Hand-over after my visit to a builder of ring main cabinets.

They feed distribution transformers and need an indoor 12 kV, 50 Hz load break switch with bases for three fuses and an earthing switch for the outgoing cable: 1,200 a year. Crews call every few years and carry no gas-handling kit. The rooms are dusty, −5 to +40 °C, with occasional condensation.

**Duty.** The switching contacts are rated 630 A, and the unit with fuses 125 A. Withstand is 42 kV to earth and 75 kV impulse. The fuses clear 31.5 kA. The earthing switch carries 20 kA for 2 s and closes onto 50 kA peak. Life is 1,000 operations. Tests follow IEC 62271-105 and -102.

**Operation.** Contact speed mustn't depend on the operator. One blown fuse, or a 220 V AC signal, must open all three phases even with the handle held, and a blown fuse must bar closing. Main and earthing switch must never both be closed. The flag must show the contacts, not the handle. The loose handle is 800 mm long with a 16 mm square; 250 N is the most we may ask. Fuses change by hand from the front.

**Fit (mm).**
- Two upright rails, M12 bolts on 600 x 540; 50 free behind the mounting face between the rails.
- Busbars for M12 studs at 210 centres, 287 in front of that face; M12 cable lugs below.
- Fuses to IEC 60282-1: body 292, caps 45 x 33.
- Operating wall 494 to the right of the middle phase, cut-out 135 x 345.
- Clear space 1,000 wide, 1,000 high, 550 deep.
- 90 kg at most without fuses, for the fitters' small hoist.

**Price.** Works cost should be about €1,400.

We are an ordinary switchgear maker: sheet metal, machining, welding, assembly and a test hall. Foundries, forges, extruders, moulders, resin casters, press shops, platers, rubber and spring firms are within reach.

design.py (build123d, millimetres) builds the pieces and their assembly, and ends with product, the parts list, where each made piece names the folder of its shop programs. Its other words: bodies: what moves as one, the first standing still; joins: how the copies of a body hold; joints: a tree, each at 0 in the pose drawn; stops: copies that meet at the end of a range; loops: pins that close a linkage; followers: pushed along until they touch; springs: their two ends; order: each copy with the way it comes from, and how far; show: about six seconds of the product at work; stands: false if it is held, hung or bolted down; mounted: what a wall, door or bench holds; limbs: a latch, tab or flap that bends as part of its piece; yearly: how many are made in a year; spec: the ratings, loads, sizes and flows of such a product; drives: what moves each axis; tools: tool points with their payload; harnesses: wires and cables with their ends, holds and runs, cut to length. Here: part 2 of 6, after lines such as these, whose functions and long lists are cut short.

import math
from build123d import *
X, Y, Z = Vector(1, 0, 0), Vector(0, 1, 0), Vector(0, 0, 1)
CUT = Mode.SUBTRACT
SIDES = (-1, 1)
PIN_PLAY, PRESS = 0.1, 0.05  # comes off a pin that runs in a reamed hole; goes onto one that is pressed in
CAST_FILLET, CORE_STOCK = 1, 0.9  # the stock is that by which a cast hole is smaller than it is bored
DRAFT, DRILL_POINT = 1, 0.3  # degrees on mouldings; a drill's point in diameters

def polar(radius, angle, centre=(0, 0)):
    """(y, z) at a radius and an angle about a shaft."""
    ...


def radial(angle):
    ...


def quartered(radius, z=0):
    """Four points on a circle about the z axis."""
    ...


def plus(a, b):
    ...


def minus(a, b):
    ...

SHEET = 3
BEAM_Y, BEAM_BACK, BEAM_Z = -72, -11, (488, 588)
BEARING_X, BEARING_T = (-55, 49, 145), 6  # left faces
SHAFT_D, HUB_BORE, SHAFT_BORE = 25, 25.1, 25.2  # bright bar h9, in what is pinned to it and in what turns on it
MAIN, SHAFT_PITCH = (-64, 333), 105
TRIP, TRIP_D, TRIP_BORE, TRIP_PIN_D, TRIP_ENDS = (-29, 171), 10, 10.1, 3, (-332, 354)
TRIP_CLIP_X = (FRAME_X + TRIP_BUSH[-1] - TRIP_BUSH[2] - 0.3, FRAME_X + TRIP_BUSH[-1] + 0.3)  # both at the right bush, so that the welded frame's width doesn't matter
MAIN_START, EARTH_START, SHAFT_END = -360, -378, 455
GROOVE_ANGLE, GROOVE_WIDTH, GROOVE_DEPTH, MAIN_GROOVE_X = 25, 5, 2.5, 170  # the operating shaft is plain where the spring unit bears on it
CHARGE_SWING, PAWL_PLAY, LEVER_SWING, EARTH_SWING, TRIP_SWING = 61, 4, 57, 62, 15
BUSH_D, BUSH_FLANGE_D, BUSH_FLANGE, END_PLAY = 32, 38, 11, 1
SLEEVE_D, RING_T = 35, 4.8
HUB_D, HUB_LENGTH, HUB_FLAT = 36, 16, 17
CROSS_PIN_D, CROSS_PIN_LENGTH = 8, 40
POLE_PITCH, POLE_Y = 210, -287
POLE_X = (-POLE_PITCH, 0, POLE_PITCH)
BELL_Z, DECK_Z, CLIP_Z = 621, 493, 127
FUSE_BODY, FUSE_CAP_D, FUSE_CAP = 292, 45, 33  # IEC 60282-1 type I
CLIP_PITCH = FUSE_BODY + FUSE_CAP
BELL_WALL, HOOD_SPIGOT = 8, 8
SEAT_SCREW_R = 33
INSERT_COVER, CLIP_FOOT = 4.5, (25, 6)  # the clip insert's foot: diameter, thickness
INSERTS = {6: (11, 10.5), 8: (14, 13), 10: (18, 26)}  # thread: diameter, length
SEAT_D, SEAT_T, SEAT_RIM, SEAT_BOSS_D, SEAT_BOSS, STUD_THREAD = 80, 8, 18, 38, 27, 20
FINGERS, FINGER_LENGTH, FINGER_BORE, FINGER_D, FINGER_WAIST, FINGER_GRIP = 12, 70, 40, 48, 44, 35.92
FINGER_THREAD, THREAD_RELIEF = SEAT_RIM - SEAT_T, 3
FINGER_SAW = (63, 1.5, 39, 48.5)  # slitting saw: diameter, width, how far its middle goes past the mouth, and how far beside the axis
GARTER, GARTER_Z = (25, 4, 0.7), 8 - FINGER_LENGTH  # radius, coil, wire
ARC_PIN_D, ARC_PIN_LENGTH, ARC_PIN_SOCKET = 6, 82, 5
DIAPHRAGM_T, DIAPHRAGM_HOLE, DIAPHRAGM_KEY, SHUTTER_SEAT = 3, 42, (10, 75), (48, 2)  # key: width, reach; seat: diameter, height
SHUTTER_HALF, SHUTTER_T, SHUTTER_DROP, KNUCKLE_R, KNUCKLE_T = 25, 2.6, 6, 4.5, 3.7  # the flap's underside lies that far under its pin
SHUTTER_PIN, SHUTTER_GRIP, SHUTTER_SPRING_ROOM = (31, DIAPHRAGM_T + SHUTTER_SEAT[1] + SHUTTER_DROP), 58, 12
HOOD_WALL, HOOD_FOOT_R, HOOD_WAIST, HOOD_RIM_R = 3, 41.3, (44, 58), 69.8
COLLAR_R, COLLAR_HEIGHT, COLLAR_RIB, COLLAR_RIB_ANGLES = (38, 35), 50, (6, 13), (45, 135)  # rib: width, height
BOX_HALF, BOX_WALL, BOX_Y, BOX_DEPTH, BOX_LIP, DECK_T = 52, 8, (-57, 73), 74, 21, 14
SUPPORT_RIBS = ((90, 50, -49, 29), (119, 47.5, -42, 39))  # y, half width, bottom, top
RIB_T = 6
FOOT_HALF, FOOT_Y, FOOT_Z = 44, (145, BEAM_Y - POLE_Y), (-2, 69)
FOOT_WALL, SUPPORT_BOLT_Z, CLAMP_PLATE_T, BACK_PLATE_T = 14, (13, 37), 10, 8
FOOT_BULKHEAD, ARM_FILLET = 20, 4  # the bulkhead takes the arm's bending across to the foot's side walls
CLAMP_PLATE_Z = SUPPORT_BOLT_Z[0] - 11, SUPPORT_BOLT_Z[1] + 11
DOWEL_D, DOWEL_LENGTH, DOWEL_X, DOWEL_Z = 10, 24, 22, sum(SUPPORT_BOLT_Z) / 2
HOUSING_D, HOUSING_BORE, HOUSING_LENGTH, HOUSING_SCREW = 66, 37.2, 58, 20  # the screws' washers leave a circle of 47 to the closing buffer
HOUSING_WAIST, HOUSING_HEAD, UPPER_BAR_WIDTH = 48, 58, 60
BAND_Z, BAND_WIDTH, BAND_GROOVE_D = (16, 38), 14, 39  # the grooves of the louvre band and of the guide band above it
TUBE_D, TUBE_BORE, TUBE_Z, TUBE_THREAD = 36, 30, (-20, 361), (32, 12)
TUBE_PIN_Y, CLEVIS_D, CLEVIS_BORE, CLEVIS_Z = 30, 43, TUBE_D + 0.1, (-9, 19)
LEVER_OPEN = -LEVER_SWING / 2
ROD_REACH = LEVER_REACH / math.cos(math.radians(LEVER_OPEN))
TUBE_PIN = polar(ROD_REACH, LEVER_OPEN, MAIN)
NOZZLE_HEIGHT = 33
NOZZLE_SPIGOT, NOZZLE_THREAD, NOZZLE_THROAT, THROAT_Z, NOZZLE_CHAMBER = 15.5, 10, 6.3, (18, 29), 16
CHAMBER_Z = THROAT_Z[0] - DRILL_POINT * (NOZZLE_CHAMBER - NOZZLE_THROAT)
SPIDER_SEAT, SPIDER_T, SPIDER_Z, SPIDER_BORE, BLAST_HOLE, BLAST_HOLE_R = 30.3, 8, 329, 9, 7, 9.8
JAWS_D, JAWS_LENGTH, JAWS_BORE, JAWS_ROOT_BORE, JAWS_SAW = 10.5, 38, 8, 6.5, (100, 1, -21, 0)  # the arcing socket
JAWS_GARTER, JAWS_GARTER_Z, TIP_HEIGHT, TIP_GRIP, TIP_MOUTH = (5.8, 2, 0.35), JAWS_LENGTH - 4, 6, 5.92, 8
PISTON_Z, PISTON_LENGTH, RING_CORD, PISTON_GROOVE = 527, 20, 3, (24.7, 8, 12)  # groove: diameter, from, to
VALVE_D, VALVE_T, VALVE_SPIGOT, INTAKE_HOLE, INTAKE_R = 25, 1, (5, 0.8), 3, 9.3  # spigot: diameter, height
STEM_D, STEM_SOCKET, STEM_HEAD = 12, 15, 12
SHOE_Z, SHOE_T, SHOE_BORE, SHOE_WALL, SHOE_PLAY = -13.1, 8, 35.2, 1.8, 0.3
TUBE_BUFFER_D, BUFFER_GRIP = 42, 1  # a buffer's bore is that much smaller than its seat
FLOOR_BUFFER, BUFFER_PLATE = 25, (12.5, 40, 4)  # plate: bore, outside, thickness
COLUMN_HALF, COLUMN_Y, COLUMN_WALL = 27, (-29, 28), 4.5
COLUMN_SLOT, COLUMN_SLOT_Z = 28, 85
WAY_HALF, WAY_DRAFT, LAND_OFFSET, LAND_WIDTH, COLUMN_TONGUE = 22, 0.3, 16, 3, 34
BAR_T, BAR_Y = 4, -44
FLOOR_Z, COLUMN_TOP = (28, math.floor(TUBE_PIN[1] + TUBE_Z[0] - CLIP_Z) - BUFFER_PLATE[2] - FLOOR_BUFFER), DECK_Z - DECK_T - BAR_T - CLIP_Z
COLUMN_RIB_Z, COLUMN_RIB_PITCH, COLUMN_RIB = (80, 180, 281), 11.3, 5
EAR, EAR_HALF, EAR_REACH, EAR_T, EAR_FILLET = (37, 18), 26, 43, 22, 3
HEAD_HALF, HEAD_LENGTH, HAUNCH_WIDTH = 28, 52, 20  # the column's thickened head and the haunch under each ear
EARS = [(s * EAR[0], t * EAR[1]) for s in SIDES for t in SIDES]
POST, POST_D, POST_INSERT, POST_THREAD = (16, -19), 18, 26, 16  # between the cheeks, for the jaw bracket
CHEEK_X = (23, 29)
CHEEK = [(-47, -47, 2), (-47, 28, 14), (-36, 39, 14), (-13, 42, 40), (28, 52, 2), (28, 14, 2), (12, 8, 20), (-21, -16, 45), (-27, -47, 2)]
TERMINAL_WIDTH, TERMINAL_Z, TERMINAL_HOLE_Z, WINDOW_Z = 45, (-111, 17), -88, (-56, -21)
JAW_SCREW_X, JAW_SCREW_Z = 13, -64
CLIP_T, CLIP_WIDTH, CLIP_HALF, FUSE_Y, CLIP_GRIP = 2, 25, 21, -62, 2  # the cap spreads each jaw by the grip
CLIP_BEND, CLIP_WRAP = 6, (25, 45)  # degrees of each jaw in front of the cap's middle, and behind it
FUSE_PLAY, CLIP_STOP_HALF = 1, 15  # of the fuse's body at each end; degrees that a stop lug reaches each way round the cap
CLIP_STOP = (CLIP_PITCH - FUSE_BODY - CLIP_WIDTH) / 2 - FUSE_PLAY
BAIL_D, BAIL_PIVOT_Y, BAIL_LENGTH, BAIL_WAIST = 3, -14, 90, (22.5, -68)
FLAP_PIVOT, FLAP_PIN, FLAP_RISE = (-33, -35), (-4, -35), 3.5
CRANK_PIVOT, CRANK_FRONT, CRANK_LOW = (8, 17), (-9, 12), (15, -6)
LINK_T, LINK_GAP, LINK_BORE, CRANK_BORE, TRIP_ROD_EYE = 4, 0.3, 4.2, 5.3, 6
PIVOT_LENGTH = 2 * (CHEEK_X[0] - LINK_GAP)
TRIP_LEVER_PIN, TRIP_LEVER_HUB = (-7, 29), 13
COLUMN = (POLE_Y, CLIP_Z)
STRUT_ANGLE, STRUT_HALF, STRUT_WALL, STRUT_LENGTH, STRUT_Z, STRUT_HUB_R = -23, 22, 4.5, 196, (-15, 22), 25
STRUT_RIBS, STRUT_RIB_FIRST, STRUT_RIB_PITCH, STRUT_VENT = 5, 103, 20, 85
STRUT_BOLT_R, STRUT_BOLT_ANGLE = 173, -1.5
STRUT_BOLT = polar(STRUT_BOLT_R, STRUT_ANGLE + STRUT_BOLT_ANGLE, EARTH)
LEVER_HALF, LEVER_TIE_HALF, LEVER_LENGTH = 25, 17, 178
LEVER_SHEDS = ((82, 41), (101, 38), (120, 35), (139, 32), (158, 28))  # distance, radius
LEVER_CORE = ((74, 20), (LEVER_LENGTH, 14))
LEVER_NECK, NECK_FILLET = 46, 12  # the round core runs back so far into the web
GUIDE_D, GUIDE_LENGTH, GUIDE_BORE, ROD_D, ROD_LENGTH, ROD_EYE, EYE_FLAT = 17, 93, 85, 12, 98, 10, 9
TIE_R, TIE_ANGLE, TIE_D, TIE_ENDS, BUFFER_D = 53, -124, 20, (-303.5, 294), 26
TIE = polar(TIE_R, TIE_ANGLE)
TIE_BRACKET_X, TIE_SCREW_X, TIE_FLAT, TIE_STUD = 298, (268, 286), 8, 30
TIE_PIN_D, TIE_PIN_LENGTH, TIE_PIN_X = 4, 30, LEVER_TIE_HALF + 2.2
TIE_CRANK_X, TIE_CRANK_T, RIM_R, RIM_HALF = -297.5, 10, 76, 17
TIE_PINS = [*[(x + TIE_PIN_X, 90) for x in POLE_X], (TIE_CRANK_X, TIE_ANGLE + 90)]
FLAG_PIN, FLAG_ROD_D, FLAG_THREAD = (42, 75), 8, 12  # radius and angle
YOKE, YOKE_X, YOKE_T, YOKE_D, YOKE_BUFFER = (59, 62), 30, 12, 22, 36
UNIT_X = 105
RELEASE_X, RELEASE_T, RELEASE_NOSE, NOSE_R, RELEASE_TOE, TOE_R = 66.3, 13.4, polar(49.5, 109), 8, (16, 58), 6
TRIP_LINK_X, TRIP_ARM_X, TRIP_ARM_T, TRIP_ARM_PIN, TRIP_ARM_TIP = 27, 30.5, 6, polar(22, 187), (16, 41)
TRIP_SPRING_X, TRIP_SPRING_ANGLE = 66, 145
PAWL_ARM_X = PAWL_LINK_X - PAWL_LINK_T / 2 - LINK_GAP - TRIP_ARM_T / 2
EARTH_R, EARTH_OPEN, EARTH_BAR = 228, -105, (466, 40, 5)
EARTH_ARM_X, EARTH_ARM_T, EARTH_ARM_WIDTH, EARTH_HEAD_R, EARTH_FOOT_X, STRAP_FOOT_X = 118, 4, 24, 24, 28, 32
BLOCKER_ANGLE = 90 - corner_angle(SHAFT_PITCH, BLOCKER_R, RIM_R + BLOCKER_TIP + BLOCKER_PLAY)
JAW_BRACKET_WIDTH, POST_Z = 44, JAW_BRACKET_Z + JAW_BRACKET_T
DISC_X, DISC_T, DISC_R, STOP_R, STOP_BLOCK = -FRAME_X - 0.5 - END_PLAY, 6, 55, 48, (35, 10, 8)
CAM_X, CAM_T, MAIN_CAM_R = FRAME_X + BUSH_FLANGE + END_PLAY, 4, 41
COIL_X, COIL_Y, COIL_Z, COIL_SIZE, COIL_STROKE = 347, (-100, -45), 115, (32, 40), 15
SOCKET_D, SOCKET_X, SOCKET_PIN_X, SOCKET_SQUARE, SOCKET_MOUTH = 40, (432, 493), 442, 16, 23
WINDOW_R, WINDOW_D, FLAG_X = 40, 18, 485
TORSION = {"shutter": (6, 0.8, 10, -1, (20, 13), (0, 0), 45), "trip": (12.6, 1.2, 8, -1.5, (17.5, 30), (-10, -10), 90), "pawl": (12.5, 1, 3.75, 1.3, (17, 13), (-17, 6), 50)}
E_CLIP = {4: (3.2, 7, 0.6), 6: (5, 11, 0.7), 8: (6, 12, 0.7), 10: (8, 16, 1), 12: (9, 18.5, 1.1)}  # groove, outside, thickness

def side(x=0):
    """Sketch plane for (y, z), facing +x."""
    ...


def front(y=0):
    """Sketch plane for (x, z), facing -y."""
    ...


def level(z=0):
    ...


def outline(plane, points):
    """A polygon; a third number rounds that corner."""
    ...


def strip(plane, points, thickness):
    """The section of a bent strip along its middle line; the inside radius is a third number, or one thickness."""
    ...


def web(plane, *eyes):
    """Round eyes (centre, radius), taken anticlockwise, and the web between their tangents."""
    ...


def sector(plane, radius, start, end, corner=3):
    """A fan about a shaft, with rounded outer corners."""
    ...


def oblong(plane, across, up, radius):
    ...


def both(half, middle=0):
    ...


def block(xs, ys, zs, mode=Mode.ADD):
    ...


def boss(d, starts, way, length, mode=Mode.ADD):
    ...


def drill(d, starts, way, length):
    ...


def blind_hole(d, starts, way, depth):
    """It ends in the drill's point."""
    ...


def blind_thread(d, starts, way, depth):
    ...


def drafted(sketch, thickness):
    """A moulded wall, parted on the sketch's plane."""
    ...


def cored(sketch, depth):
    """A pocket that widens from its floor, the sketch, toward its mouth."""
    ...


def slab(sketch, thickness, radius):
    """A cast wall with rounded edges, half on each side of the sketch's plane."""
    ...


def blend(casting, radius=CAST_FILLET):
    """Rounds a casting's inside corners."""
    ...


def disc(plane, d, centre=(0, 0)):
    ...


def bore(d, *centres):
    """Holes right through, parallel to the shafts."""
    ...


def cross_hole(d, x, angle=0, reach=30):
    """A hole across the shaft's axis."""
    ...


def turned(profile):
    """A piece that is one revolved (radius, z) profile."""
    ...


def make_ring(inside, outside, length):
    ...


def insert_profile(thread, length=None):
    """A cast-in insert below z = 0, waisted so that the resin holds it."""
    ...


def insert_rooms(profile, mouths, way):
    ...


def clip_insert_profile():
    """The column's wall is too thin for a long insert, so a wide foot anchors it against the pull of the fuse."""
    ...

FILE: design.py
def make_terminal_seat():
    """The fingers are screwed down on the floor of its recess, M48 x 1.5, and the arcing pin is pressed into its middle."""
    r, recess, socket, relief = SEAT_BOSS_D / 2, FINGER_D / 2, ARC_PIN_SOCKET / 2, -SEAT_T - THREAD_RELIEF
    inside = [(socket, SEAT_BOSS), (socket, -SEAT_T), (recess + 0.1, -SEAT_T), (recess + 0.1, relief), (recess, relief), (recess, -SEAT_RIM)]
    with BuildPart() as seat:
        revolve(outline(front(), [*inside, (SEAT_D / 2, -SEAT_RIM, 3), (SEAT_D / 2, 0, 1), (r, 0), (r, SEAT_BOSS, 1)]), Axis.Z)
        blind_thread(12, [(0, 0, SEAT_BOSS)], -Z, STUD_THREAD)
        drill(5, quartered(SEAT_SCREW_R), -Z, SEAT_RIM)  # M5
    return seat.part


def slits(count, mouth, way, saw):
    """What a slitting saw leaves when it is fed along a tube from its end at z = mouth; way is 1 upward."""
    d, width, past, beside = saw
    for k in range(count):
        plane = front().rotated((0, 0, k * 360 / count))
        extrude(web(plane, ((beside, mouth - way * d), d / 2), ((beside, mouth + way * past), d / 2)), width / 2, both=True, mode=CUT)


def garter_groove(garter, z):
    radius, coil, _ = garter
    revolve(disc(front(), coil + 0.2, (radius + 0.1, z)), Axis.Z, mode=CUT)


def make_contact_fingers():
    """A slit tube, drawn as it sits on the contact tube. Without the tube the garter spring closes each finger by 0.5, and so far they follow wear."""
    inner, waist, outer, end = FINGER_BORE / 2, FINGER_WAIST / 2, FINGER_D / 2, -FINGER_LENGTH
    inside = [(inner, 0), (inner, end + 15), (FINGER_GRIP / 2, end + 9), (FINGER_GRIP / 2, end + 6), (inner + 0.5, end)]
    outside = [(outer, end, 1.5), (outer, end + 13), (waist, end + 15), (waist, -FINGER_THREAD - 2), (outer, -FINGER_THREAD), (outer, -1), (outer - 1, 0)]
    with BuildPart() as fingers:
        revolve(outline(front(), inside + outside), Axis.Z)
        garter_groove(GARTER, GARTER_Z)
        slits(FINGERS, end, 1, FINGER_SAW)
    return fingers.part


def make_garter_spring(radius, coil, wire):
    """The large one presses each finger with 10 N, the small one each arcing tip with 8 N."""
    with BuildPart() as spring:
        with BuildSketch(front()):
            with Locations((radius, 0)):
                Circle(coil / 2)
                Circle(coil / 2 - wire, mode=CUT)
        revolve(axis=Axis.Z, revolution_arc=358)
    return spring.part


def make_arcing_pin():
    r, spigot = ARC_PIN_D / 2, (ARC_PIN_SOCKET + PRESS / 2) / 2
    return turned([(0, SEAT_T), (0, -ARC_PIN_LENGTH), (r, -ARC_PIN_LENGTH, 2.5), (r, 0), (spigot, 0), (spigot, SEAT_T, 0.5)])


def knuckles(span, pin, foot):
    """Two upright hinge lugs with draft, span over their outer faces at the foot; pin is (y, z)."""
    top, outer, inner = pin[1] + KNUCKLE_R + 1, span / 2, span / 2 - KNUCKLE_T
    lean = (top - foot) * math.tan(math.radians(DRAFT))
    for s in SIDES:
        with BuildPart() as lug:
            extrude(web(side(), (pin, KNUCKLE_R), ((pin[0], foot - 1), KNUCKLE_R + lean)), outer, both=True)
            extrude(outline(front(pin[0]), [(s * inner, foot), (s * outer, foot), (s * (outer - lean), top), (s * (inner + lean), top)]), span, both=True, mode=Mode.INTERSECT)
        add(lug.part)


def make_diaphragm(machined=True):
    """Shuts the bell's mouth round the tube and carries the shutter; the rib takes its spring."""
    (width, reach), (seat, rise), (y, z), hole = DIAPHRAGM_KEY, SHUTTER_SEAT, SHUTTER_PIN, DIAPHRAGM_HOLE / 2
    top = DIAPHRAGM_T + rise
    with BuildPart() as diaphragm:
        revolve(outline(front(), [(hole, 0), (HOOD_RIM_R, 0), (HOOD_RIM_R - 0.1, DIAPHRAGM_T), (seat / 2 + 0.1, DIAPHRAGM_T, 0.8), (seat / 2, top), (hole + 0.2, top)]), Axis.Z)
        extrude(oblong(level(), both(width / 2), (HOOD_RIM_R - 5, reach), 2), DIAPHRAGM_T, taper=DRAFT)
        knuckles(SHUTTER_GRIP, SHUTTER_PIN, DIAPHRAGM_T)
        extrude(oblong(level(DIAPHRAGM_T), both(SHUTTER_HALF), both(1.5, y + 10), 1), z - SHUTTER_DROP + SHUTTER_T - DIAPHRAGM_T, taper=DRAFT)
        if machined:
            bore(LINK_BORE, SHUTTER_PIN)
    return diaphragm.part


def make_shutter(machined=True):
    """About its pin. The nozzle pushes it aside; behind the opening tube it springs shut and screens the live contact."""
    heel, tip = -KNUCKLE_R / 2, -SHUTTER_PIN[0] - SHUTTER_HALF
    with BuildPart() as shutter:
        extrude(outline(level(-SHUTTER_DROP), [(-SHUTTER_HALF, heel), (-SHUTTER_HALF, tip, 18), (SHUTTER_HALF, tip, 18), (SHUTTER_HALF, heel)]), SHUTTER_T, taper=DRAFT)
        for span in (2 * SHUTTER_HALF, SHUTTER_SPRING_ROOM + 2 * KNUCKLE_T):
            knuckles(span, (0, 0), -SHUTTER_DROP)
        if machined:
            bore(LINK_BORE, (0, 0))
    return shutter.part


def torsion_legs(name):
    """Root and tip of each leg. The coil lies along z, and the front leg leaves it at +x; pushing that leg toward -x winds it tighter."""
    d, _, turns, pitch, lengths = TORSION[name][:5]
    hand = math.copysign(1, pitch)
    return [[Vector(d / 2, y, s * turns * abs(pitch) / 2).rotate(Axis.Z, 360 * hand * turns * (s > 0)) for y in (0, s * hand * length)] for s, length in zip(SIDES, lengths)]


def torsion_spring(name):
    d, wire, turns, pitch, _, hooks, _ = TORSION[name]
    length = turns * abs(pitch)
    with BuildPart() as spring:
        with BuildLine() as path:
            Helix(abs(pitch), length, d / 2, (0, 0, -length / 2), lefthand=pitch < 0)
            for (root, tip), hook in zip(torsion_legs(name), hooks):
                if hook:
                    FilletPolyline(root, tip, tip + Z * hook, radius=2 * wire)
                else:
                    Line(root, tip)
        with BuildSketch(Plane(path.wire() @ 0, z_dir=path.wire() % 0)):
            Circle(wire / 2)
        sweep(path=path.wire())
    return spring.part


def make_shutter_spring():
    return torsion_spring("shutter")


def hood_inside():
    rim = BELL_Z - DECK_Z
    return [(r - HOOD_WALL, z) for r, z in ((HOOD_FOOT_R, 0), HOOD_WAIST, (HOOD_RIM_R - 0.2, rim - 1), (HOOD_RIM_R, rim + HOOD_SPIGOT))]


def collar_ribs(play, mode):
    width, height = COLLAR_RIB[0] / 2 + play, COLLAR_RIB[1] + play
    for angle in COLLAR_RIB_ANGLES:
        section = outline(front().rotated((0, 0, angle)), [(-width, 0), (width, 0), (width - 0.5, height, width - 1), (0.5 - width, height, width - 1)])
        extrude(section, HOOD_FOOT_R + 1, both=True, mode=mode)


def make_hood():
    """Its foot centres on the support's collar and its rim in the bell, which lines the fixed contact up with the tube."""
    inside = hood_inside()
    with BuildPart() as hood:
        revolve(outline(front(), [(r + HOOD_WALL, z) for r, z in inside] + inside[::-1]), Axis.Z)
        collar_ribs(1, CUT)
    return hood.part


# ---------------------------------------------------------------- Support and moving contact


def make_support():
    (near, far), inner, lean = BOX_Y, BOX_HALF - BOX_WALL, math.tan(math.radians(DRAFT))
    with BuildPart() as support:
        extrude(outline(side(), [(near, -BOX_DEPTH, 8), (far, -BOX_DEPTH, 3), (far, 29, 2), (6, 22, 14), (6, 0), (near, 0, 2)]), BOX_HALF, both=True)
        fillet([e for f in support.faces().filter_by(Axis.X) for e in f.edges()], 1.5)
        cored(oblong(level(), both(inner), (near - 5, far - BOX_WALL), 2), 40)
        cored(oblong(level(-DECK_T), both(inner), (near + BOX_WALL, far - BOX_WALL), 2), -BOX_DEPTH)
        for span, depth in (((near - 5, 0), BOX_LIP), ((0, far + 5), 46)):  # the ways of the fuse clip and of the lever
            cored(oblong(level(-depth), both(inner + lean * (depth - DECK_T)), span, 2), -BOX_DEPTH)
        revolve(outline(front(), [(0, 0), (COLLAR_R[0], 0), (COLLAR_R[1], COLLAR_HEIGHT, 3), (0, COLLAR_HEIGHT)]), Axis.Z)
        collar_ribs(0, Mode.ADD)
        extrude(outline(side(), [(far - 1, -40), (FOOT_Y[0] + 1, -20), (FOOT_Y[0] + 1, 34), (far - 1, 10)]), 32, both=True)
        for y, half, low, high in SUPPORT_RIBS:
            slab(oblong(front(y + RIB_T / 2), both(half), (low, high), 3), RIB_T, 1.5)
        extrude(oblong(front(FOOT_Y[0] + RIB_T), both(FOOT_HALF), (-36, 49), 3), RIB_T)
        fillet(support.faces().filter_by(Axis.Y).sort_by(Axis.Y)[-2].inner_wires()[0].edges(), ARM_FILLET)
        start, end = FOOT_Y[0] + RIB_T, FOOT_Y[1]
        slab(outline(side(), [(start - 3, -19), (end, FOOT_Z[0]), (end, FOOT_Z[1]), (end - 25, FOOT_Z[1], 4), (start - 3, 44)]), 2 * FOOT_HALF, 1.5)
        loft([oblong(level(z), both(FOOT_HALF - BOX_WALL + lean * z), (FOOT_Y[0] + FOOT_BULKHEAD - lean * z, end - FOOT_WALL), 4) for z in (-20, FOOT_Z[1])], ruled=True, mode=CUT)  # only the bolted face has no draft
        extrude(web(front(end), ((0, SUPPORT_BOLT_Z[0]), 5.5), ((0, FOOT_Z[1]), 8)), FOOT_WALL, mode=CUT)
        block(both(FOOT_HALF - 1), (end - FOOT_WALL - CLAMP_PLATE_T, end - FOOT_WALL + 1), (CLAMP_PLATE_Z[0] - RIB_T, CLAMP_PLATE_Z[0] - 0.3))  # a shelf holds the clamp plate until its bolts catch
        drill(DOWEL_D + 0.2, [(x, end, DOWEL_Z) for x in both(DOWEL_X)], -Y, FOOT_WALL)
        drill(TUBE_D + 2, [(0, 0, -DECK_T)], Z, DECK_T + COLLAR_HEIGHT)
        revolve(outline(front(), [(r, z - DECK_T) for r, z in [(0, 0), *housing_outside(), (0, HOUSING_LENGTH)]]), Axis.Z, mode=CUT)
        insert_rooms(insert_profile(6), [(*ear, -DECK_T) for ear in EARS], -Z)
    return support.part


def housing_outside():
    r, waist, head = HOUSING_D / 2, HOUSING_WAIST / 2, HOUSING_HEAD / 2
    return [(r, 0), (r, 19), (r - 1.5, 20.5), (waist + 2, 22), (waist, 24), (waist, 42), (head, 46), (head, HOUSING_LENGTH - 3), (head - 3, HOUSING_LENGTH)]


def make_contact_housing():
    """Cast into the collar; holds the louvre band and the guide band."""
    r, groove = HOUSING_BORE / 2, BAND_GROOVE_D / 2
    inside = [p for z in BAND_Z for p in ((r, z), (groove, z), (groove, z + BAND_WIDTH), (r, z + BAND_WIDTH))]
    with BuildPart() as housing:
        revolve(outline(front(), [(r, 1), (r + 0.5, 0), *housing_outside(), (r, HOUSING_LENGTH), *inside[::-1]]), Axis.Z)
        blind_thread(5, [(x, y, 0) for x in both(HOUSING_SCREW) for y in both(HOUSING_SCREW)], Z, 14)
    return housing.part


def make_louvre_band():
    """A sprung contact strip, rolled into its groove."""
    back, crown, width, t = BAND_GROOVE_D / 2, TUBE_D / 2 - 0.2, BAND_WIDTH - 0.2, 0.15
    outside = [(back, 0), (back, 2), (crown + t, 6), (crown + t, width - 6), (back, width - 2), (back, width)]
    with BuildPart() as band:
        revolve(outline(front(), outside + [(r - t, z) for r, z in outside[::-1]]), Axis.Z, 350)
    return band.part


def make_guide_band():
    """Bears the tube, so that no side load scrapes its silver."""
    inside, outside, width = TUBE_D / 2 + 0.03, BAND_GROOVE_D / 2, BAND_WIDTH - 0.2
    with BuildPart() as band:
        revolve(outline(front(), [(inside, 0), (outside, 0), (outside, width), (inside, width)]), Axis.Z, 355)
    return band.part


def make_clamp_plate():
    """The bolts' nut in the support's foot, where no spanner reaches; it takes their pull past the slot to the side walls. z = 0 is the level of the decks."""
    with BuildPart() as plate:
        extrude(oblong(front(), both(31), CLAMP_PLATE_Z, 3), CLAMP_PLATE_T)
        drill(10, [(0, 0, z) for z in SUPPORT_BOLT_Z], -Y, CLAMP_PLATE_T)  # M10
    return plate.part


def make_back_plate():
    """Welded behind the middle beam's web. Its two dowels locate the pole and take its weight and the blow at the end of each stroke."""
    with BuildPart() as plate:
        extrude(oblong(front(), both(FOOT_HALF - 4), both(43.5, sum(BEAM_Z) / 2 - DECK_Z), 8), -BACK_PLATE_T)
        drill(11, [(0, 0, z) for z in SUPPORT_BOLT_Z], Y, BACK_PLATE_T)
        drill(DOWEL_D, [(x, 0, DOWEL_Z) for x in both(DOWEL_X)], Y, BACK_PLATE_T)
    return plate.part


def make_contact_tube():
    """Under the nozzle's thread lies the spider's seat; the foot has lead-ins for the piston's seal and for the guide shoe, which snaps into its groove."""
    (low, high), (thread, depth), r, inner = TUBE_Z, TUBE_THREAD, TUBE_D / 2, TUBE_BORE / 2
    start, end = both(SHOE_T / 2 + 0.05, SHOE_Z)
    foot = [(inner, low + 3), (inner + 0.8, low), (SHOE_BORE / 2, low), (r, low + 1.5), (r, start), (SHOE_BORE / 2, start), (SHOE_BORE / 2, end), (r, end)]
    floor = high - depth
    relief = [(thread / 2, floor + THREAD_RELIEF), (thread / 2 + 0.1, floor + THREAD_RELIEF), (thread / 2 + 0.1, floor), (SPIDER_SEAT / 2, floor), (SPIDER_SEAT / 2, SPIDER_Z), (inner, SPIDER_Z)]
    return turned([*foot, (r, high - 1), (r - 0.3, high), (thread / 2, high), *relief])


def make_tube_clevis(machined=True):
    """Soft-soldered round the foot of the tube with tin-silver, which leaves the copper hard."""
    low, high = CLEVIS_Z
    with BuildPart() as clevis:
        extrude(web(side(), ((10, 0), 8), ((TUBE_PIN_Y, 0), 8)), 10, both=True)
        block(both(ROD_EYE / 2 + 0.3), (0, 40), both(8), CUT)
        boss(CLEVIS_D, [(0, 0, low)], Z, high - low)
        blend(clevis, 0.6)
        drill(CLEVIS_BORE - CORE_STOCK * (not machined), [(0, 0, low)], Z, high - low)
        if machined:
            bore(8, (TUBE_PIN_Y, 0))
    return clevis.part


def column_way(z, play=0):
    """The square between the lands in the column, on which the guide shoe runs."""
    span = both(WAY_HALF - play)
    return oblong(level(z), span, span, 4 - play)


def make_guide_shoe():
    """Under the clevis, far from the guide band, it takes the lever's side thrust, which would cock the tube. Its draft crowns it."""
    pockets, pocket_r = PolarLocations(WAY_HALF + 3.4, 4).local_locations, 6  # for grease
    with BuildSketch() as cores:
        add(column_way(0, SHOE_PLAY + SHOE_WALL))
        Circle(SHOE_BORE / 2 + SHOE_WALL, mode=CUT)
        with Locations(pockets):
            Circle(pocket_r + SHOE_WALL, mode=CUT)
        fillet(cores.vertices().sort_by_distance((0, 0, 0))[:16], 0.5)
        Circle(SHOE_BORE / 2)
        with Locations(pockets):
            Circle(pocket_r)
    with BuildPart() as shoe:
        drafted(column_way(0, SHOE_PLAY), SHOE_T)
        extrude(cores.sketch, SHOE_T / 2, both=True, taper=-DRAFT, mode=CUT)
    return shoe.part


def make_closing_buffer():
    """Of a damping grade, 90 Shore A, it rides on the clevis and meets the upper bar as the contacts close."""
    closed = polar(ROD_REACH, LEVER_OPEN + LEVER_SWING, MAIN)[1]
    return make_ring(TUBE_D - BUFFER_GRIP, TUBE_BUFFER_D, math.floor(DECK_Z - DECK_T - BAR_T - closed - CLEVIS_Z[1]))


def make_opening_buffer():
    """Of 70 Shore A, it takes the tube's 10 J in 7 on the column's floor, so that the lever takes no blow, and has room to bulge."""
    return make_ring(STEM_D - BUFFER_GRIP, TUBE_D, FLOOR_BUFFER)


def make_buffer_plate():
    """Spreads the blow of the tube's narrow end over the whole opening buffer."""
    return make_ring(*BUFFER_PLATE)


def make_nozzle():
    """The arcing pin plugs its throat for the first 68 of the stroke, while 0.4 bar builds up in the tube."""
    r, thread, pilot, top, foot = TUBE_D / 2 - 0.3, TUBE_THREAD[0] / 2, (SPIDER_SEAT + PRESS) / 2, NOZZLE_HEIGHT, -NOZZLE_SPIGOT
    spigot = [(pilot - 0.3, foot), (pilot, foot + 0.5), (pilot, -NOZZLE_THREAD),  # tight in the tube, it centres the throat, and seals and locks the thread
              (thread, 1 - NOZZLE_THREAD), (thread, -2.5), (thread - 1.1, -2.5), (thread - 1.1, 0)]
    outside = [(r, 0), (r, 13, 6), (13.4, 22, 4), (13.4, 25), (12.6, 25.5), (12.6, 26.5), (13.4, 27), (13.4, top, 2)]
    inside = [(6.5, top), (NOZZLE_THROAT / 2, THROAT_Z[1]), (NOZZLE_THROAT / 2, THROAT_Z[0]), (NOZZLE_CHAMBER / 2, CHAMBER_Z), (NOZZLE_CHAMBER / 2, 14), (12, 8), (12, foot)]
    return turned(spigot + outside + inside)


def make_spider():
    """Carries the arcing socket in the tube and passes the blast."""
    with BuildPart() as spider:
        with BuildSketch():
            Circle((SPIDER_SEAT + PRESS) / 2)
            Circle(SPIDER_BORE / 2, mode=CUT)
            with PolarLocations(BLAST_HOLE_R, 4):
                Circle(BLAST_HOLE / 2, mode=CUT)
        extrude(amount=SPIDER_T)
    return spider.part


def make_arcing_socket():
    """Four thin jaws, drawn as they sit on the arcing pin. Without the pin their garter spring closes each by 0.5, and so far they follow burn-off."""
    r, root, spigot = JAWS_D / 2, JAWS_ROOT_BORE / 2, (SPIDER_BORE + PRESS) / 2
    with BuildPart() as socket:
        revolve(outline(front(), [(root, 0), (spigot - 0.4, 0), (spigot, 0.4), (spigot, SPIDER_T), (r, SPIDER_T), (r, JAWS_LENGTH), (root, JAWS_LENGTH)]), Axis.Z)
        blind_hole(JAWS_BORE, [(0, 0, JAWS_LENGTH)], -Z, JAWS_LENGTH - SPIDER_T - 1)
        garter_groove(JAWS_GARTER, JAWS_GARTER_Z)
        slits(4, JAWS_LENGTH, -1, JAWS_SAW)
    return socket.part


def make_arcing_tip():
    """A quarter ring of tungsten-copper on the end of each jaw."""
    r, grip, slit = JAWS_D / 2, TIP_GRIP / 2, JAWS_SAW[1] / 2
    with BuildPart() as tip:
        revolve(outline(front(), [(grip, 0), (r, 0), (r, TIP_HEIGHT, 0.8), (TIP_MOUTH / 2, TIP_HEIGHT), (grip, TIP_HEIGHT - 2)]), Axis.Z)
        block((slit, r), (slit, r), (0, TIP_HEIGHT), Mode.INTERSECT)
    return tip.part


def make_piston():
    """Its intake holes fill the tube as the switch closes; the spigot limits the squeeze on the valve disc."""
    r, socket, top, (groove, low, high), (spigot, rise) = TUBE_BORE / 2 - 0.25, STEM_D / 2 + 0.05, PISTON_LENGTH, PISTON_GROOVE, VALVE_SPIGOT
    skirt = [(0, STEM_HEAD), (socket, STEM_HEAD), (socket, 0), (r, 0), (r, low), (groove / 2, low), (groove / 2, high), (r, high)]
    crown = [(r, top - 1), (r - 1, top), (spigot / 2, top), (spigot / 2, top + rise), (0, top + rise)]
    with BuildPart() as piston:
        revolve(outline(front(), skirt + crown), Axis.Z)
        drill(3, [(0, 0, 0)], Z, top + rise)  # M3
        drill(INTAKE_HOLE, quartered(INTAKE_R), Z, top)
    return piston.part


def make_valve_disc():
    """Its rim lifts off the intake holes under suction, and the blast presses it shut."""
    return make_ring(VALVE_SPIGOT[0], VALVE_D, VALVE_T)


def make_piston_ring():
    """The tube squeezes its cord by a ninth."""
    with BuildPart() as ring:
        Torus((PISTON_GROOVE[0] + RING_CORD) / 2, RING_CORD / 2)
    return ring.part


def make_piston_stem():
    with BuildPart() as stem:
        boss(STEM_D, [(0, 0, -STEM_SOCKET)], Z, PISTON_Z + STEM_HEAD + STEM_SOCKET - CLIP_Z - FLOOR_Z[1])
    return stem.part


# ---------------------------------------------------------------- Column, fuse base and striker linkage


def column_ears():
    """Under the deck, they take the opening blow to four screws round the pole's axis through fillets and a haunch."""
    under, foot, root = COLUMN_TOP + BAR_T - EAR_T, COLUMN_TOP - HEAD_LENGTH, COLUMN_HALF - COLUMN_WALL
    flange = [(root, foot - 10), (HEAD_HALF, foot + 10, 20), (HEAD_HALF, under, EAR_FILLET), (EAR_REACH, under), (EAR_REACH, COLUMN_TOP + BAR_T),
              (UPPER_BAR_WIDTH / 2 + 0.5, COLUMN_TOP + BAR_T), (UPPER_BAR_WIDTH / 2 + 0.5, COLUMN_TOP, 0.5), (root, COLUMN_TOP)]
    with BuildPart() as ears:
        extrude(outline(front(), flange), EAR_HALF, both=True)
        extrude(outline(front(), [(COLUMN_HALF - 1, foot), (EAR_REACH - 1, under - 4, 10), (EAR_REACH - 1, under + 1), (COLUMN_HALF - 1, under + 1)]), HAUNCH_WIDTH / 2, both=True)
        mirror(about=Plane.YZ)
    return ears.part

def make_column():
    (near, far), posts = COLUMN_Y, [(x, POST[1], POST_Z - CLIP_Z) for x in both(POST[0])]
    pad, tongue = BAR_Y + BAR_T, minus(STRUT_BOLT, COLUMN)
    back = pad + INSERTS[8][1] + INSERT_COVER
    with BuildPart() as rib:
        extrude(oblong(level(), both(COLUMN_HALF + COLUMN_RIB), (near - COLUMN_RIB, far + COLUMN_RIB), 6 + COLUMN_RIB), 1.75, both=True)
        fillet(rib.edges().filter_by(Plane.XY), 1.5)
    with BuildPart() as column:
        extrude(oblong(level(FLOOR_Z[0]), both(COLUMN_HALF), COLUMN_Y, 6), COLUMN_TOP - FLOOR_Z[0])
        with Locations([(0, 0, z + k * COLUMN_RIB_PITCH) for z in COLUMN_RIB_Z for k in (-1, 0, 1)]):
            add(rib.part)
        for s in SIDES:
            slab(outline(side(s * sum(CHEEK_X) / 2), CHEEK), CHEEK_X[1] - CHEEK_X[0], CAST_FILLET)
        add(column_ears())
        boss(POST_D, posts, Z, CLIP_Z + FLOOR_Z[0] - POST_Z)
        ledge = [(pad, WINDOW_Z[1] + 2), (back, WINDOW_Z[1] + 2), (back, 30), (near + 0.5, 30), (near, 25), (pad - 5.5, 25, 2), (pad - 5.5, 19, 2), (pad, 19)]
        extrude(outline(side(), ledge), CHEEK_X[0], both=True)
        for s in SIDES:  # webs from the posts to the ledge and the cheeks
            block((s * POST[0], s * CHEEK_X[0]), (back, POST[1]), (WINDOW_Z[1] + 2, FLOOR_Z[0]))
        extrude(outline(side(), [(pad, CLIP_PITCH - 16), (near + 3, CLIP_PITCH - 24), (near + 3, COLUMN_TOP - 5), (pad, COLUMN_TOP - 5)]), 20, both=True)
        extrude(column_way(FLOOR_Z[1], -0.2), COLUMN_TOP - FLOOR_Z[1], taper=-WAY_DRAFT, mode=CUT)
        with Locations([Rot(Z=angle) * Pos(x, 0) for angle in (0, 90, 180, 270) for x in both(LAND_OFFSET)]):  # the core has draft but for eight narrow lands
            block(both(LAND_WIDTH / 2), (WAY_HALF, WAY_HALF + 3), (FLOOR_Z[1], COLUMN_TOP))
        block(both(COLUMN_SLOT / 2), (0, far + COLUMN_RIB), (COLUMN_SLOT_Z, COLUMN_TOP), CUT)  # open behind for the lever
        drill(10, [(x, y, COLUMN_TOP) for x in both(HOUSING_SCREW) for y in both(HOUSING_SCREW)], -Z, 7)  # room for the bar's screws
        bore(14, minus(TUBE_PIN, COLUMN))  # the way to the tube's pin
        slab(web(side(), ((far - 1, tongue[1] + 3), 9), (tongue, 9)), COLUMN_TONGUE, 2)  # its round edges lead it into the strut
        drill(6.6, [(*ear, COLUMN_TOP + BAR_T) for ear in EARS], -Z, EAR_T)
        drill(STEM_D + 0.2, [(0, 0, FLOOR_Z[1])], -Z, STEM_SOCKET)
        bore(5.3, tongue, CRANK_PIVOT)
        bore(4.2, FLAP_PIVOT)
        mouths = [(0, pad, z) for z in (0, CLIP_PITCH)]
        boss(CLIP_FOOT[0] + 2 * INSERT_COVER, mouths, Y, back - pad)
        insert_rooms(clip_insert_profile(), mouths, -Y)
        insert_rooms(insert_profile(6, POST_INSERT), posts, -Z)
    return column.part


def make_strut():
    """Braces the column's foot against the earthing shaft; open below for the trip rod."""
    low, high = STRUT_Z
    back = [(0, 20), (-30, high + 3, 4), (-38, high, 4), (-64, high + 8, 10), (-STRUT_RIB_FIRST, high, 10), (-STRUT_LENGTH, high, 2)]
    with BuildSketch(side()) as flank:
        add(outline(level(), [(0, -24), *back, (-STRUT_LENGTH, low, 6), (-70, low, 40)]))
        Circle(STRUT_HUB_R)
        fillet(flank.vertices().sort_by_distance((0, 0, 0))[:2], 2)
    with BuildPart() as strut:
        slab(flank.sketch, 2 * STRUT_HALF, 1.5)
        for k in range(STRUT_RIBS):
            slab(oblong(front(-STRUT_RIB_FIRST - k * STRUT_RIB_PITCH), both(STRUT_HALF + 4), (low - 5, high + 4), 4), 5, 2)
        cored(oblong(level(high - STRUT_WALL), both(COLUMN_TONGUE / 2 + 0.2), (-STRUT_LENGTH - 5, -STRUT_HUB_R - 3), 2), -2 * STRUT_HUB_R)
        bore(SHAFT_BORE + 0.1, (0, 0))
        drill(6, [(0, -STRUT_VENT, 0)], Z, 2 * high)
        bore(5.3, polar(STRUT_BOLT_R, STRUT_BOLT_ANGLE))
    return strut.part


def make_upper_bar():
    """From the contact housing to the upper clip; z = 0 is its top."""
    middle, clip = BAR_Y + BAR_T / 2, CLIP_Z + CLIP_PITCH - DECK_Z + DECK_T
    wide, narrow = UPPER_BAR_WIDTH / 2, 22
    with BuildPart() as bar:
        extrude(strip(side(), [(28, -BAR_T / 2), (middle, -BAR_T / 2), (middle, clip - 15)], BAR_T), wide, both=True)
        for s in SIDES:
            extrude(outline(level(), [(s * narrow, BAR_Y), (s * wide, BAR_Y), (s * wide, -24), (s * narrow, -32)]), -50, mode=CUT)
        drill(HOUSING_BORE, [(0, 0, 0)], -Z, BAR_T)
        drill(5.5, [(x, y, 0) for x in both(HOUSING_SCREW) for y in both(HOUSING_SCREW)], -Z, BAR_T)
        drill(9, [(0, BAR_Y, clip)], Y, BAR_T)
    return bar.part


def make_lower_terminal():
    window = [(7, WINDOW_Z[0], 3), (15, WINDOW_Z[0] + 11, 3), (15, WINDOW_Z[1], 3)]
    with BuildPart() as terminal:
        extrude(oblong(front(), both(TERMINAL_WIDTH / 2), TERMINAL_Z, 2), BAR_T)
        extrude(outline(front(), window + [(-x, *rest) for x, *rest in window[::-1]]), BAR_T, mode=CUT)
        drill(13, [(0, 0, TERMINAL_HOLE_Z)], -Y, BAR_T)  # for an M12 cable lug
        drill(9, [(0, 0, 0)], -Y, BAR_T)
        drill(6.6, [(x, 0, JAW_SCREW_Z) for x in both(JAW_SCREW_X)], -Y, BAR_T)
    return terminal.part


def make_fuse_clip():
    """With its bail it presses 100 N on each side of the 45 cap of an IEC 60282-1 fuse, and a lug on each jaw stops the fuse's body; y = 0 is its back."""
    grip, (ahead, behind), cap = FUSE_CAP_D / 2 - CLIP_GRIP, CLIP_WRAP, Pos(0, FUSE_Y)
    middle = grip + CLIP_T / 2
    on_tangent = lambda angle, run: tuple((cap * Rot(Z=angle) * Pos(middle, run)).position)[:2]
    neck, apex, waist = on_tangent(behind, 8), on_tangent(-ahead, middle * math.tan(math.radians(ahead + behind) / 2)), on_tangent(-ahead, -6.5)
    jaw = [(CLIP_HALF, -CLIP_T / 2, CLIP_BEND), (CLIP_HALF, -24, CLIP_BEND), (*neck, CLIP_BEND), (*apex, grip), (*waist, CLIP_BEND), (20.5, -100)]
    section = strip(level(), [(-p[0], *p[1:]) for p in jaw[::-1]] + jaw, CLIP_T)
    with BuildSketch(level(CLIP_WIDTH / 2)) as stops:
        for angle in (0, 180):
            add(cap * sector(level(), FUSE_CAP_D / 2 + CLIP_T, *both(CLIP_STOP_HALF, angle), 0))
        add(section, mode=Mode.INTERSECT)
    with BuildPart() as clip:
        extrude(section, CLIP_WIDTH / 2, both=True)
        fillet([edge for tip in clip.faces().sort_by(Axis.Y)[:2] for edge in tip.edges().filter_by(Plane.XY)], 7)
        extrude(stops.sketch, CLIP_STOP, dir=Z)
        drill(9, [(0, 0, 0)], -Y, CLIP_T)
        bore(BAIL_D + 0.3, (BAIL_PIVOT_Y, 0))
    return clip.part


def bent_wire(points, d, radius):
    with BuildPart() as wire:
        with BuildLine() as path:
            FilletPolyline(*points, radius=radius)
        with BuildSketch(Plane(points[0], z_dir=Vector(points[1]) - Vector(points[0]))):
            Circle(d / 2)
        sweep(path=path.wire())
    return wire.part


def bail_path():
    half, bend = FUSE_CAP_D / 2 - CLIP_GRIP + CLIP_T + BAIL_D / 2 - 0.5, 4.5
    leg = [(10, 0), (CLIP_HALF + bend, 0), (half, FUSE_Y - BAIL_PIVOT_Y - 6), BAIL_WAIST, (half + 3.5, -BAIL_LENGTH)]
    return [(x, y, 0) for x, y in leg] + [(-x, y, 0) for x, y in leg[::-1]], BAIL_D, bend


def make_clip_bail():
    """Springs over the jaws; its hooks are long enough to stay in the clip's legs when the fuse spreads it."""
    return bent_wire(*bail_path())


def pivot_bore(d, length, machined):
    """Cored from both ends with draft, then drilled to size."""
    if machined:
        bore(d, (0, 0))
    else:
        extrude(disc(side(), d - length * math.tan(math.radians(DRAFT)) - 0.2), length / 2, both=True, taper=-DRAFT, mode=CUT)


def make_striker_flap(machined=True):
    """Rises to 5 under the fuse's cap, 2 at the least."""
    tail, half = minus(FLAP_PIN, FLAP_PIVOT), 14
    with BuildPart() as flap:
        drafted(outline(side(), [(3, 10.2), (-78, 10.2 + FLAP_RISE), (-78, 7 + FLAP_RISE), (-2, 7), (-2, 0), (2, 0), (2, 7), (3, 7)]), 2 * half)
        extrude(outline(level(), [(half, 5), (-half, 5), (-half, -52), (-8, -76.5, 3), (0, -77), (8, -76.5, 3), (half, -52)]), 11 + FLAP_RISE, mode=Mode.INTERSECT)
        drafted(outline(side(), [(-74, 8 + FLAP_RISE), (-29, -12, 3), (0, -6), (1, 8)]), LINK_T)
        drafted(web(side(), ((0, 0), 8), (tail, 5)), LINK_T)
        drafted(disc(side(), 9), PIVOT_LENGTH)
        bore(LINK_BORE, tail)
        pivot_bore(LINK_BORE, PIVOT_LENGTH, machined)
    return flap.part


def make_striker_link():
    end = minus(CRANK_FRONT, FLAP_PIN)
    with BuildPart() as link:
        drafted(web(side(), ((0, 0), 5), (end, 5)), LINK_T)
        bore(LINK_BORE, (0, 0), end)
    return link.part


def make_bell_crank(machined=True):
    ends = [minus(p, CRANK_PIVOT) for p in (CRANK_FRONT, CRANK_LOW)]
    with BuildPart() as crank:
        drafted(web(side(), ((0, 0), 7), *[(end, 5) for end in ends]), LINK_T)
        drafted(disc(side(), 10), PIVOT_LENGTH)
        pivot_bore(CRANK_BORE, PIVOT_LENGTH, machined)
        bore(LINK_BORE, *ends)
    return crank.part


def make_trip_rod():
    """An insulating pull rod with four small sheds, along +y."""
    length, r = math.dist(plus(COLUMN, CRANK_LOW), plus(TRIP, TRIP_LEVER_PIN)), 2.5
    sheds = [p for y in range(86, 129, 14) for p in ((y - 1.3, r, 0.6), (y - 0.9, 7.5, 0.6), (y + 0.9, 7.5, 0.6), (y + 1.3, r, 0.6))]
    with BuildPart() as rod:
        revolve(outline(side(), [(0, 0), (0, r), *sheds, (length, r), (length, 0)]), Axis.Y)
        for y in (0, length):
            drafted(disc(side(), 10, (y, 0)), TRIP_ROD_EYE)
        bore(LINK_BORE, (0, 0), (length, 0))
    return rod.part


def make_trip_lever(machined=True):
    with BuildPart() as lever:
        drafted(web(side(), ((0, 0), 8), ((17, 11), 3), ((6, 34), 4), (TRIP_LEVER_PIN, 6)), LINK_T)
        drafted(disc(side(), 18), TRIP_LEVER_HUB)
        pivot_bore(TRIP_BORE, TRIP_LEVER_HUB, machined)
        bore(LINK_BORE, TRIP_LEVER_PIN)
        if machined:
            cross_hole(TRIP_PIN_D, 0)
    return lever.part


# ---------------------------------------------------------------- Shafts and levers


def fluted_shaft(start, groove, pins, screws):
    """groove: where it begins; pins and screws: (x, angle) of the cross holes."""
    with BuildPart() as shaft:
        boss(SHAFT_D, [(start, 0, 0)], X, SHAFT_END - start)
        chamfer(shaft.edges().filter_by(GeomType.CIRCLE), 1.5)
        floor = Plane(radial(GROOVE_ANGLE) * (SHAFT_D / 2 - GROOVE_DEPTH), x_dir=X, z_dir=radial(GROOVE_ANGLE))
        extrude(web(floor, *[((x, 0), GROOVE_WIDTH / 2) for x in (groove, SHAFT_END)]), GROOVE_WIDTH, mode=CUT)
        for x, angle in pins:
            cross_hole(CROSS_PIN_D, x, angle)
        for x, angle in screws:
            cross_hole(8, x, angle)  # M8
    return shaft.part


HUB_SCREW_X, DISC_HUB_X, COLLAR_X = CAM_X + CAM_T + HUB_LENGTH / 2, DISC_X - DISC_T - HUB_LENGTH / 2, -283.5
YOKE_PIN_ANGLE, DRIVER_PIN_ANGLE, TRIP_ARM_PIN_ANGLE, PAWL_ARM_PIN_ANGLE = YOKE[1] + 90, 150, -120, 90
MAIN_PINS = [*[(x, YOKE_PIN_ANGLE) for x in both(YOKE_X + YOKE_T / 2)], (RELEASE_X + RELEASE_T / 2, DRIVER_PIN_ANGLE), (UNIT_X, DRIVER_PIN_ANGLE), (SOCKET_PIN_X, 90), (DISC_HUB_X, 90)]
EARTH_PINS = [*[(x, EARTH_OPEN + 90) for x in both(EARTH_ARM_X)], (SOCKET_PIN_X, 90), (DISC_HUB_X, 90), (TIE_CRANK_X, BLOCKER_ANGLE - 90)]
MAIN_SCREWS = [(HUB_SCREW_X, 90), (COLLAR_X, 90)]
EARTH_SCREWS = [(HUB_SCREW_X, -90)]
TRIP_PINS = [*[(x, 0) for x in POLE_X], (TRIP_ARM_X + TRIP_ARM_T / 2, TRIP_ARM_PIN_ANGLE), (COIL_X, 0), (PAWL_ARM_X, PAWL_ARM_PIN_ANGLE), (TRIP_SPRING_X + 9, 0)]  # the last keeps the return spring in its place


def make_operating_shaft():
    return fluted_shaft(MAIN_START, MAIN_GROOVE_X, MAIN_PINS, MAIN_SCREWS)


def make_earthing_shaft():
    return fluted_shaft(EARTH_START, EARTH_START, EARTH_PINS, EARTH_SCREWS)


def clip_groove(d, start, way):
    """The DIN 6799 groove in a shaft of d."""
    groove, _, thickness = E_CLIP[d]
    with Locations(Plane(start, z_dir=way)):
        add(make_ring(groove, d + 2, thickness + 0.05), mode=CUT)


def make_trip_shaft():
    with BuildPart() as shaft:
        boss(TRIP_D, [(TRIP_ENDS[0], 0, 0)], X, TRIP_ENDS[1] - TRIP_ENDS[0])
        chamfer(shaft.edges().filter_by(GeomType.CIRCLE), 0.8)
        for s, x in zip(SIDES, TRIP_CLIP_X):
            clip_groove(TRIP_D, (x, 0, 0), X * s)
        for x, angle in TRIP_PINS:
            cross_hole(TRIP_PIN_D, x, angle)
    return shaft.part


def make_tie_bar():
    """Makes the three levers one."""
    with BuildPart() as bar:
        boss(TIE_D, [(TIE_ENDS[0], 0, 0)], X, TIE_ENDS[1] - TIE_ENDS[0])
        chamfer(bar.edges().filter_by(GeomType.CIRCLE), 1)
        block((TIE_SCREW_X[0] - 10, TIE_ENDS[1]), both(TIE_D), (TIE_FLAT, TIE_D), CUT)
        for x in TIE_SCREW_X:
            cross_hole(6, x, 90)  # M6
        for x in POLE_X:
            cross_hole(5, x, LEVER_OPEN)  # M5
        for x, angle in TIE_PINS:
            cross_hole(TIE_PIN_D, x, angle)
    return bar.part


def make_tie_crank():
    """Rides on the shaft and is pinned to the tie bar's far end, which then can't lag without twisting. Unless the contacts are open, its rim bars the blocking cam."""
    with BuildPart() as crank:
        extrude(web(side(), ((0, 0), 21), (TIE, 15)), TIE_CRANK_T / 2, both=True)
        extrude(sector(side(), RIM_R, *both(RIM_HALF, TIE_ANGLE)), TIE_CRANK_T / 2, both=True)
        bore(SHAFT_BORE, (0, 0))
        bore(TIE_D, TIE)
        with Locations((0, *TIE)):
            cross_hole(TIE_PIN_D, 0, TIE_ANGLE + 90)
    return crank.part


def make_lever():
    """The insulating lever, along -y. Web and rib run out into its core without a notch."""
    (root, root_r), (nose, nose_r) = LEVER_CORE
    core = lambda at: root_r + (nose_r - root_r) * (at - root) / (nose - root)
    profile = [(-LEVER_NECK, 0), (-LEVER_NECK, core(LEVER_NECK), NECK_FILLET)]
    for at, r in LEVER_SHEDS:
        profile += [(3 - at, core(at - 3), 2), (1.3 - at, r, 1.1), (-1.3 - at, r, 1.1), (-4 - at, core(at + 4), 2)]
    profile += [(-nose, nose_r, 3), (-nose, 0)]
    tie = polar(TIE_R, TIE_ANGLE - LEVER_OPEN)
    with BuildPart() as lever:
        revolve(outline(side(), profile), Axis.Y)
        slab(web(side(), ((0, 0), 26), ((10 - root, 0), 15), (tie, 18)), 16, 2)
        slab(web(side(), ((0, 0), 31), ((12 - root, 0), 20), (tie, 21)), 6, 2.5)
        boss(SLEEVE_D, [(-LEVER_HALF, 0, 0)], X, 2 * LEVER_HALF)
        slab(disc(side(), 33, tie), 2 * LEVER_TIE_HALF, 2)
        bore(SHAFT_BORE + 0.1, (0, 0))
        bore(TIE_D + 0.1, tie)
        drill(5.5, [(0, *tie)], Y, 20)
        drill(10, [(0, tie[0] + 14, tie[1])], Y, 10)
        with Locations(Plane((0, -nose, 0), z_dir=Y)):
            add(turned([(0, 0), *guide_outside()]), mode=CUT)
    return lever.part


def guide_outside():
    r, waist = GUIDE_D / 2, GUIDE_LENGTH - 30
    return [(r, 0), (r, waist), (r - 1, waist + 1), (r - 1, waist + 9), (r, waist + 10), (r, GUIDE_LENGTH, 4), (0, GUIDE_LENGTH)]


def make_lever_guide():
    with BuildPart() as guide:
        revolve(outline(front(), [(0, 0), *guide_outside()]), Axis.Z)
        blind_hole(ROD_D - 0.2, [(0, 0, 0)], Z, GUIDE_BORE + 1)
        drill(ROD_D, [(0, 0, 0)], Z, GUIDE_BORE)
        revolve(outline(front(), [(0, 0), (ROD_D / 2 + 1.5, 0), (ROD_D / 2, 2.5), (0, 2.5)]), Axis.Z, mode=CUT)  # leads the rod in
    return guide.part


def eye_rod(head, neck, d, length, thickness):
    """A turned rod along +y whose ball head has two flats and a hole for a pin of 8."""
    r = head / 2
    revolve(outline(side(), [(0, 0), (0, r), (neck, r), (neck, d / 2), (length - 1, d / 2), (length, d / 2 - 1), (length, 0)]), Axis.Y)
    revolve(sector(side(), r, 0, 90, 0), Axis.Y)
    for s in SIDES:
        block((s * thickness / 2, s * head), (-head, EYE_FLAT), both(head), CUT)
    bore(8, (0, 0))


def make_lever_rod():
    """Slides in the lever as the tube rises straight; a flat vents the guide."""
    with BuildPart() as rod:
        eye_rod(16, 4, ROD_D - PIN_PLAY, ROD_LENGTH, ROD_EYE)
        block((ROD_EYE / 2, ROD_D), (0, ROD_LENGTH), both(ROD_D), CUT)
    return rod.part


def make_sleeve(length):
    return make_ring(SHAFT_BORE + 0.3, SLEEVE_D, length)


def make_left_sleeve():
    return make_sleeve(-COLLAR_X - HUB_LENGTH / 2 - POLE_PITCH - LEVER_HALF - 0.5)


def make_long_sleeve():
    return make_sleeve(POLE_PITCH - LEVER_HALF + BEARING_X[0] - BUSH_FLANGE - 0.5)


def make_short_sleeve():
    return make_sleeve(POLE_PITCH - LEVER_HALF - BEARING_X[2] - BEARING_T - BUSH_FLANGE - 0.5)


def make_right_sleeve():
    return make_sleeve(TIE_BRACKET_X - POLE_PITCH - LEVER_HALF - 0.5)


def make_spacer_ring():
    return make_sleeve(RING_T)


def flag_eye(thickness, hole):
    """An ear for the flag rod."""
    extrude(web(side(), ((0, 0), 14), (polar(*FLAG_PIN), 8)), thickness)
    bore(hole, polar(*FLAG_PIN))


def make_flag_rod():
    """Brings the levers' own position to the auxiliary switch and the window, wherever the handle stands; M5 below z = 0."""
    r, length = FLAG_ROD_D / 2, FLAG_X - TIE_BRACKET_X
    return turned([(0, -FLAG_THREAD), (2, -FLAG_THREAD), (2.5, 0.5 - FLAG_THREAD), (2.5, 0), (r, 0), (r, length), (0, length)])


def make_tie_bracket():
    """Carries the tie bar's end on the shaft, and the flag rod."""
    foot = TIE[1] + TIE_FLAT + SHEET / 2
    with BuildPart() as bracket:
        extrude(web(side(), ((0, 0), 30), ((TIE[0], foot + 16), 10)), SHEET)
        extrude(strip(front(TIE[0]), [(TIE_SCREW_X[0] - 8 - TIE_BRACKET_X, foot), (SHEET / 2, foot), (SHEET / 2, foot + 16)], SHEET), 9, both=True)
        flag_eye(SHEET, 5.2)
        bore(SHAFT_BORE + 0.1, (0, 0))
        drill(6.6, [(x - TIE_BRACKET_X, TIE[0], foot - SHEET) for x in TIE_SCREW_X], Z, 2 * SHEET)
    return bracket.part


def make_yoke_arm():
    with BuildPart() as arm:
        extrude(web(side(), ((0, 0), 20.5), (polar(*YOKE), YOKE_D / 2 - 0.5)), YOKE_T / 2, both=True)
        bore(HUB_BORE, (0, 0))
        bore(10, polar(*YOKE))
        cross_hole(CROSS_PIN_D, 0, YOKE_PIN_ANGLE)
    return arm.part


def make_yoke_spacer():
    return make_ring(10.2, YOKE_D - 1, YOKE_X - YOKE_BUFFER / 2 - 0.1)


def make_yoke_buffer():
    return make_ring(10, YOKE_D, YOKE_BUFFER)
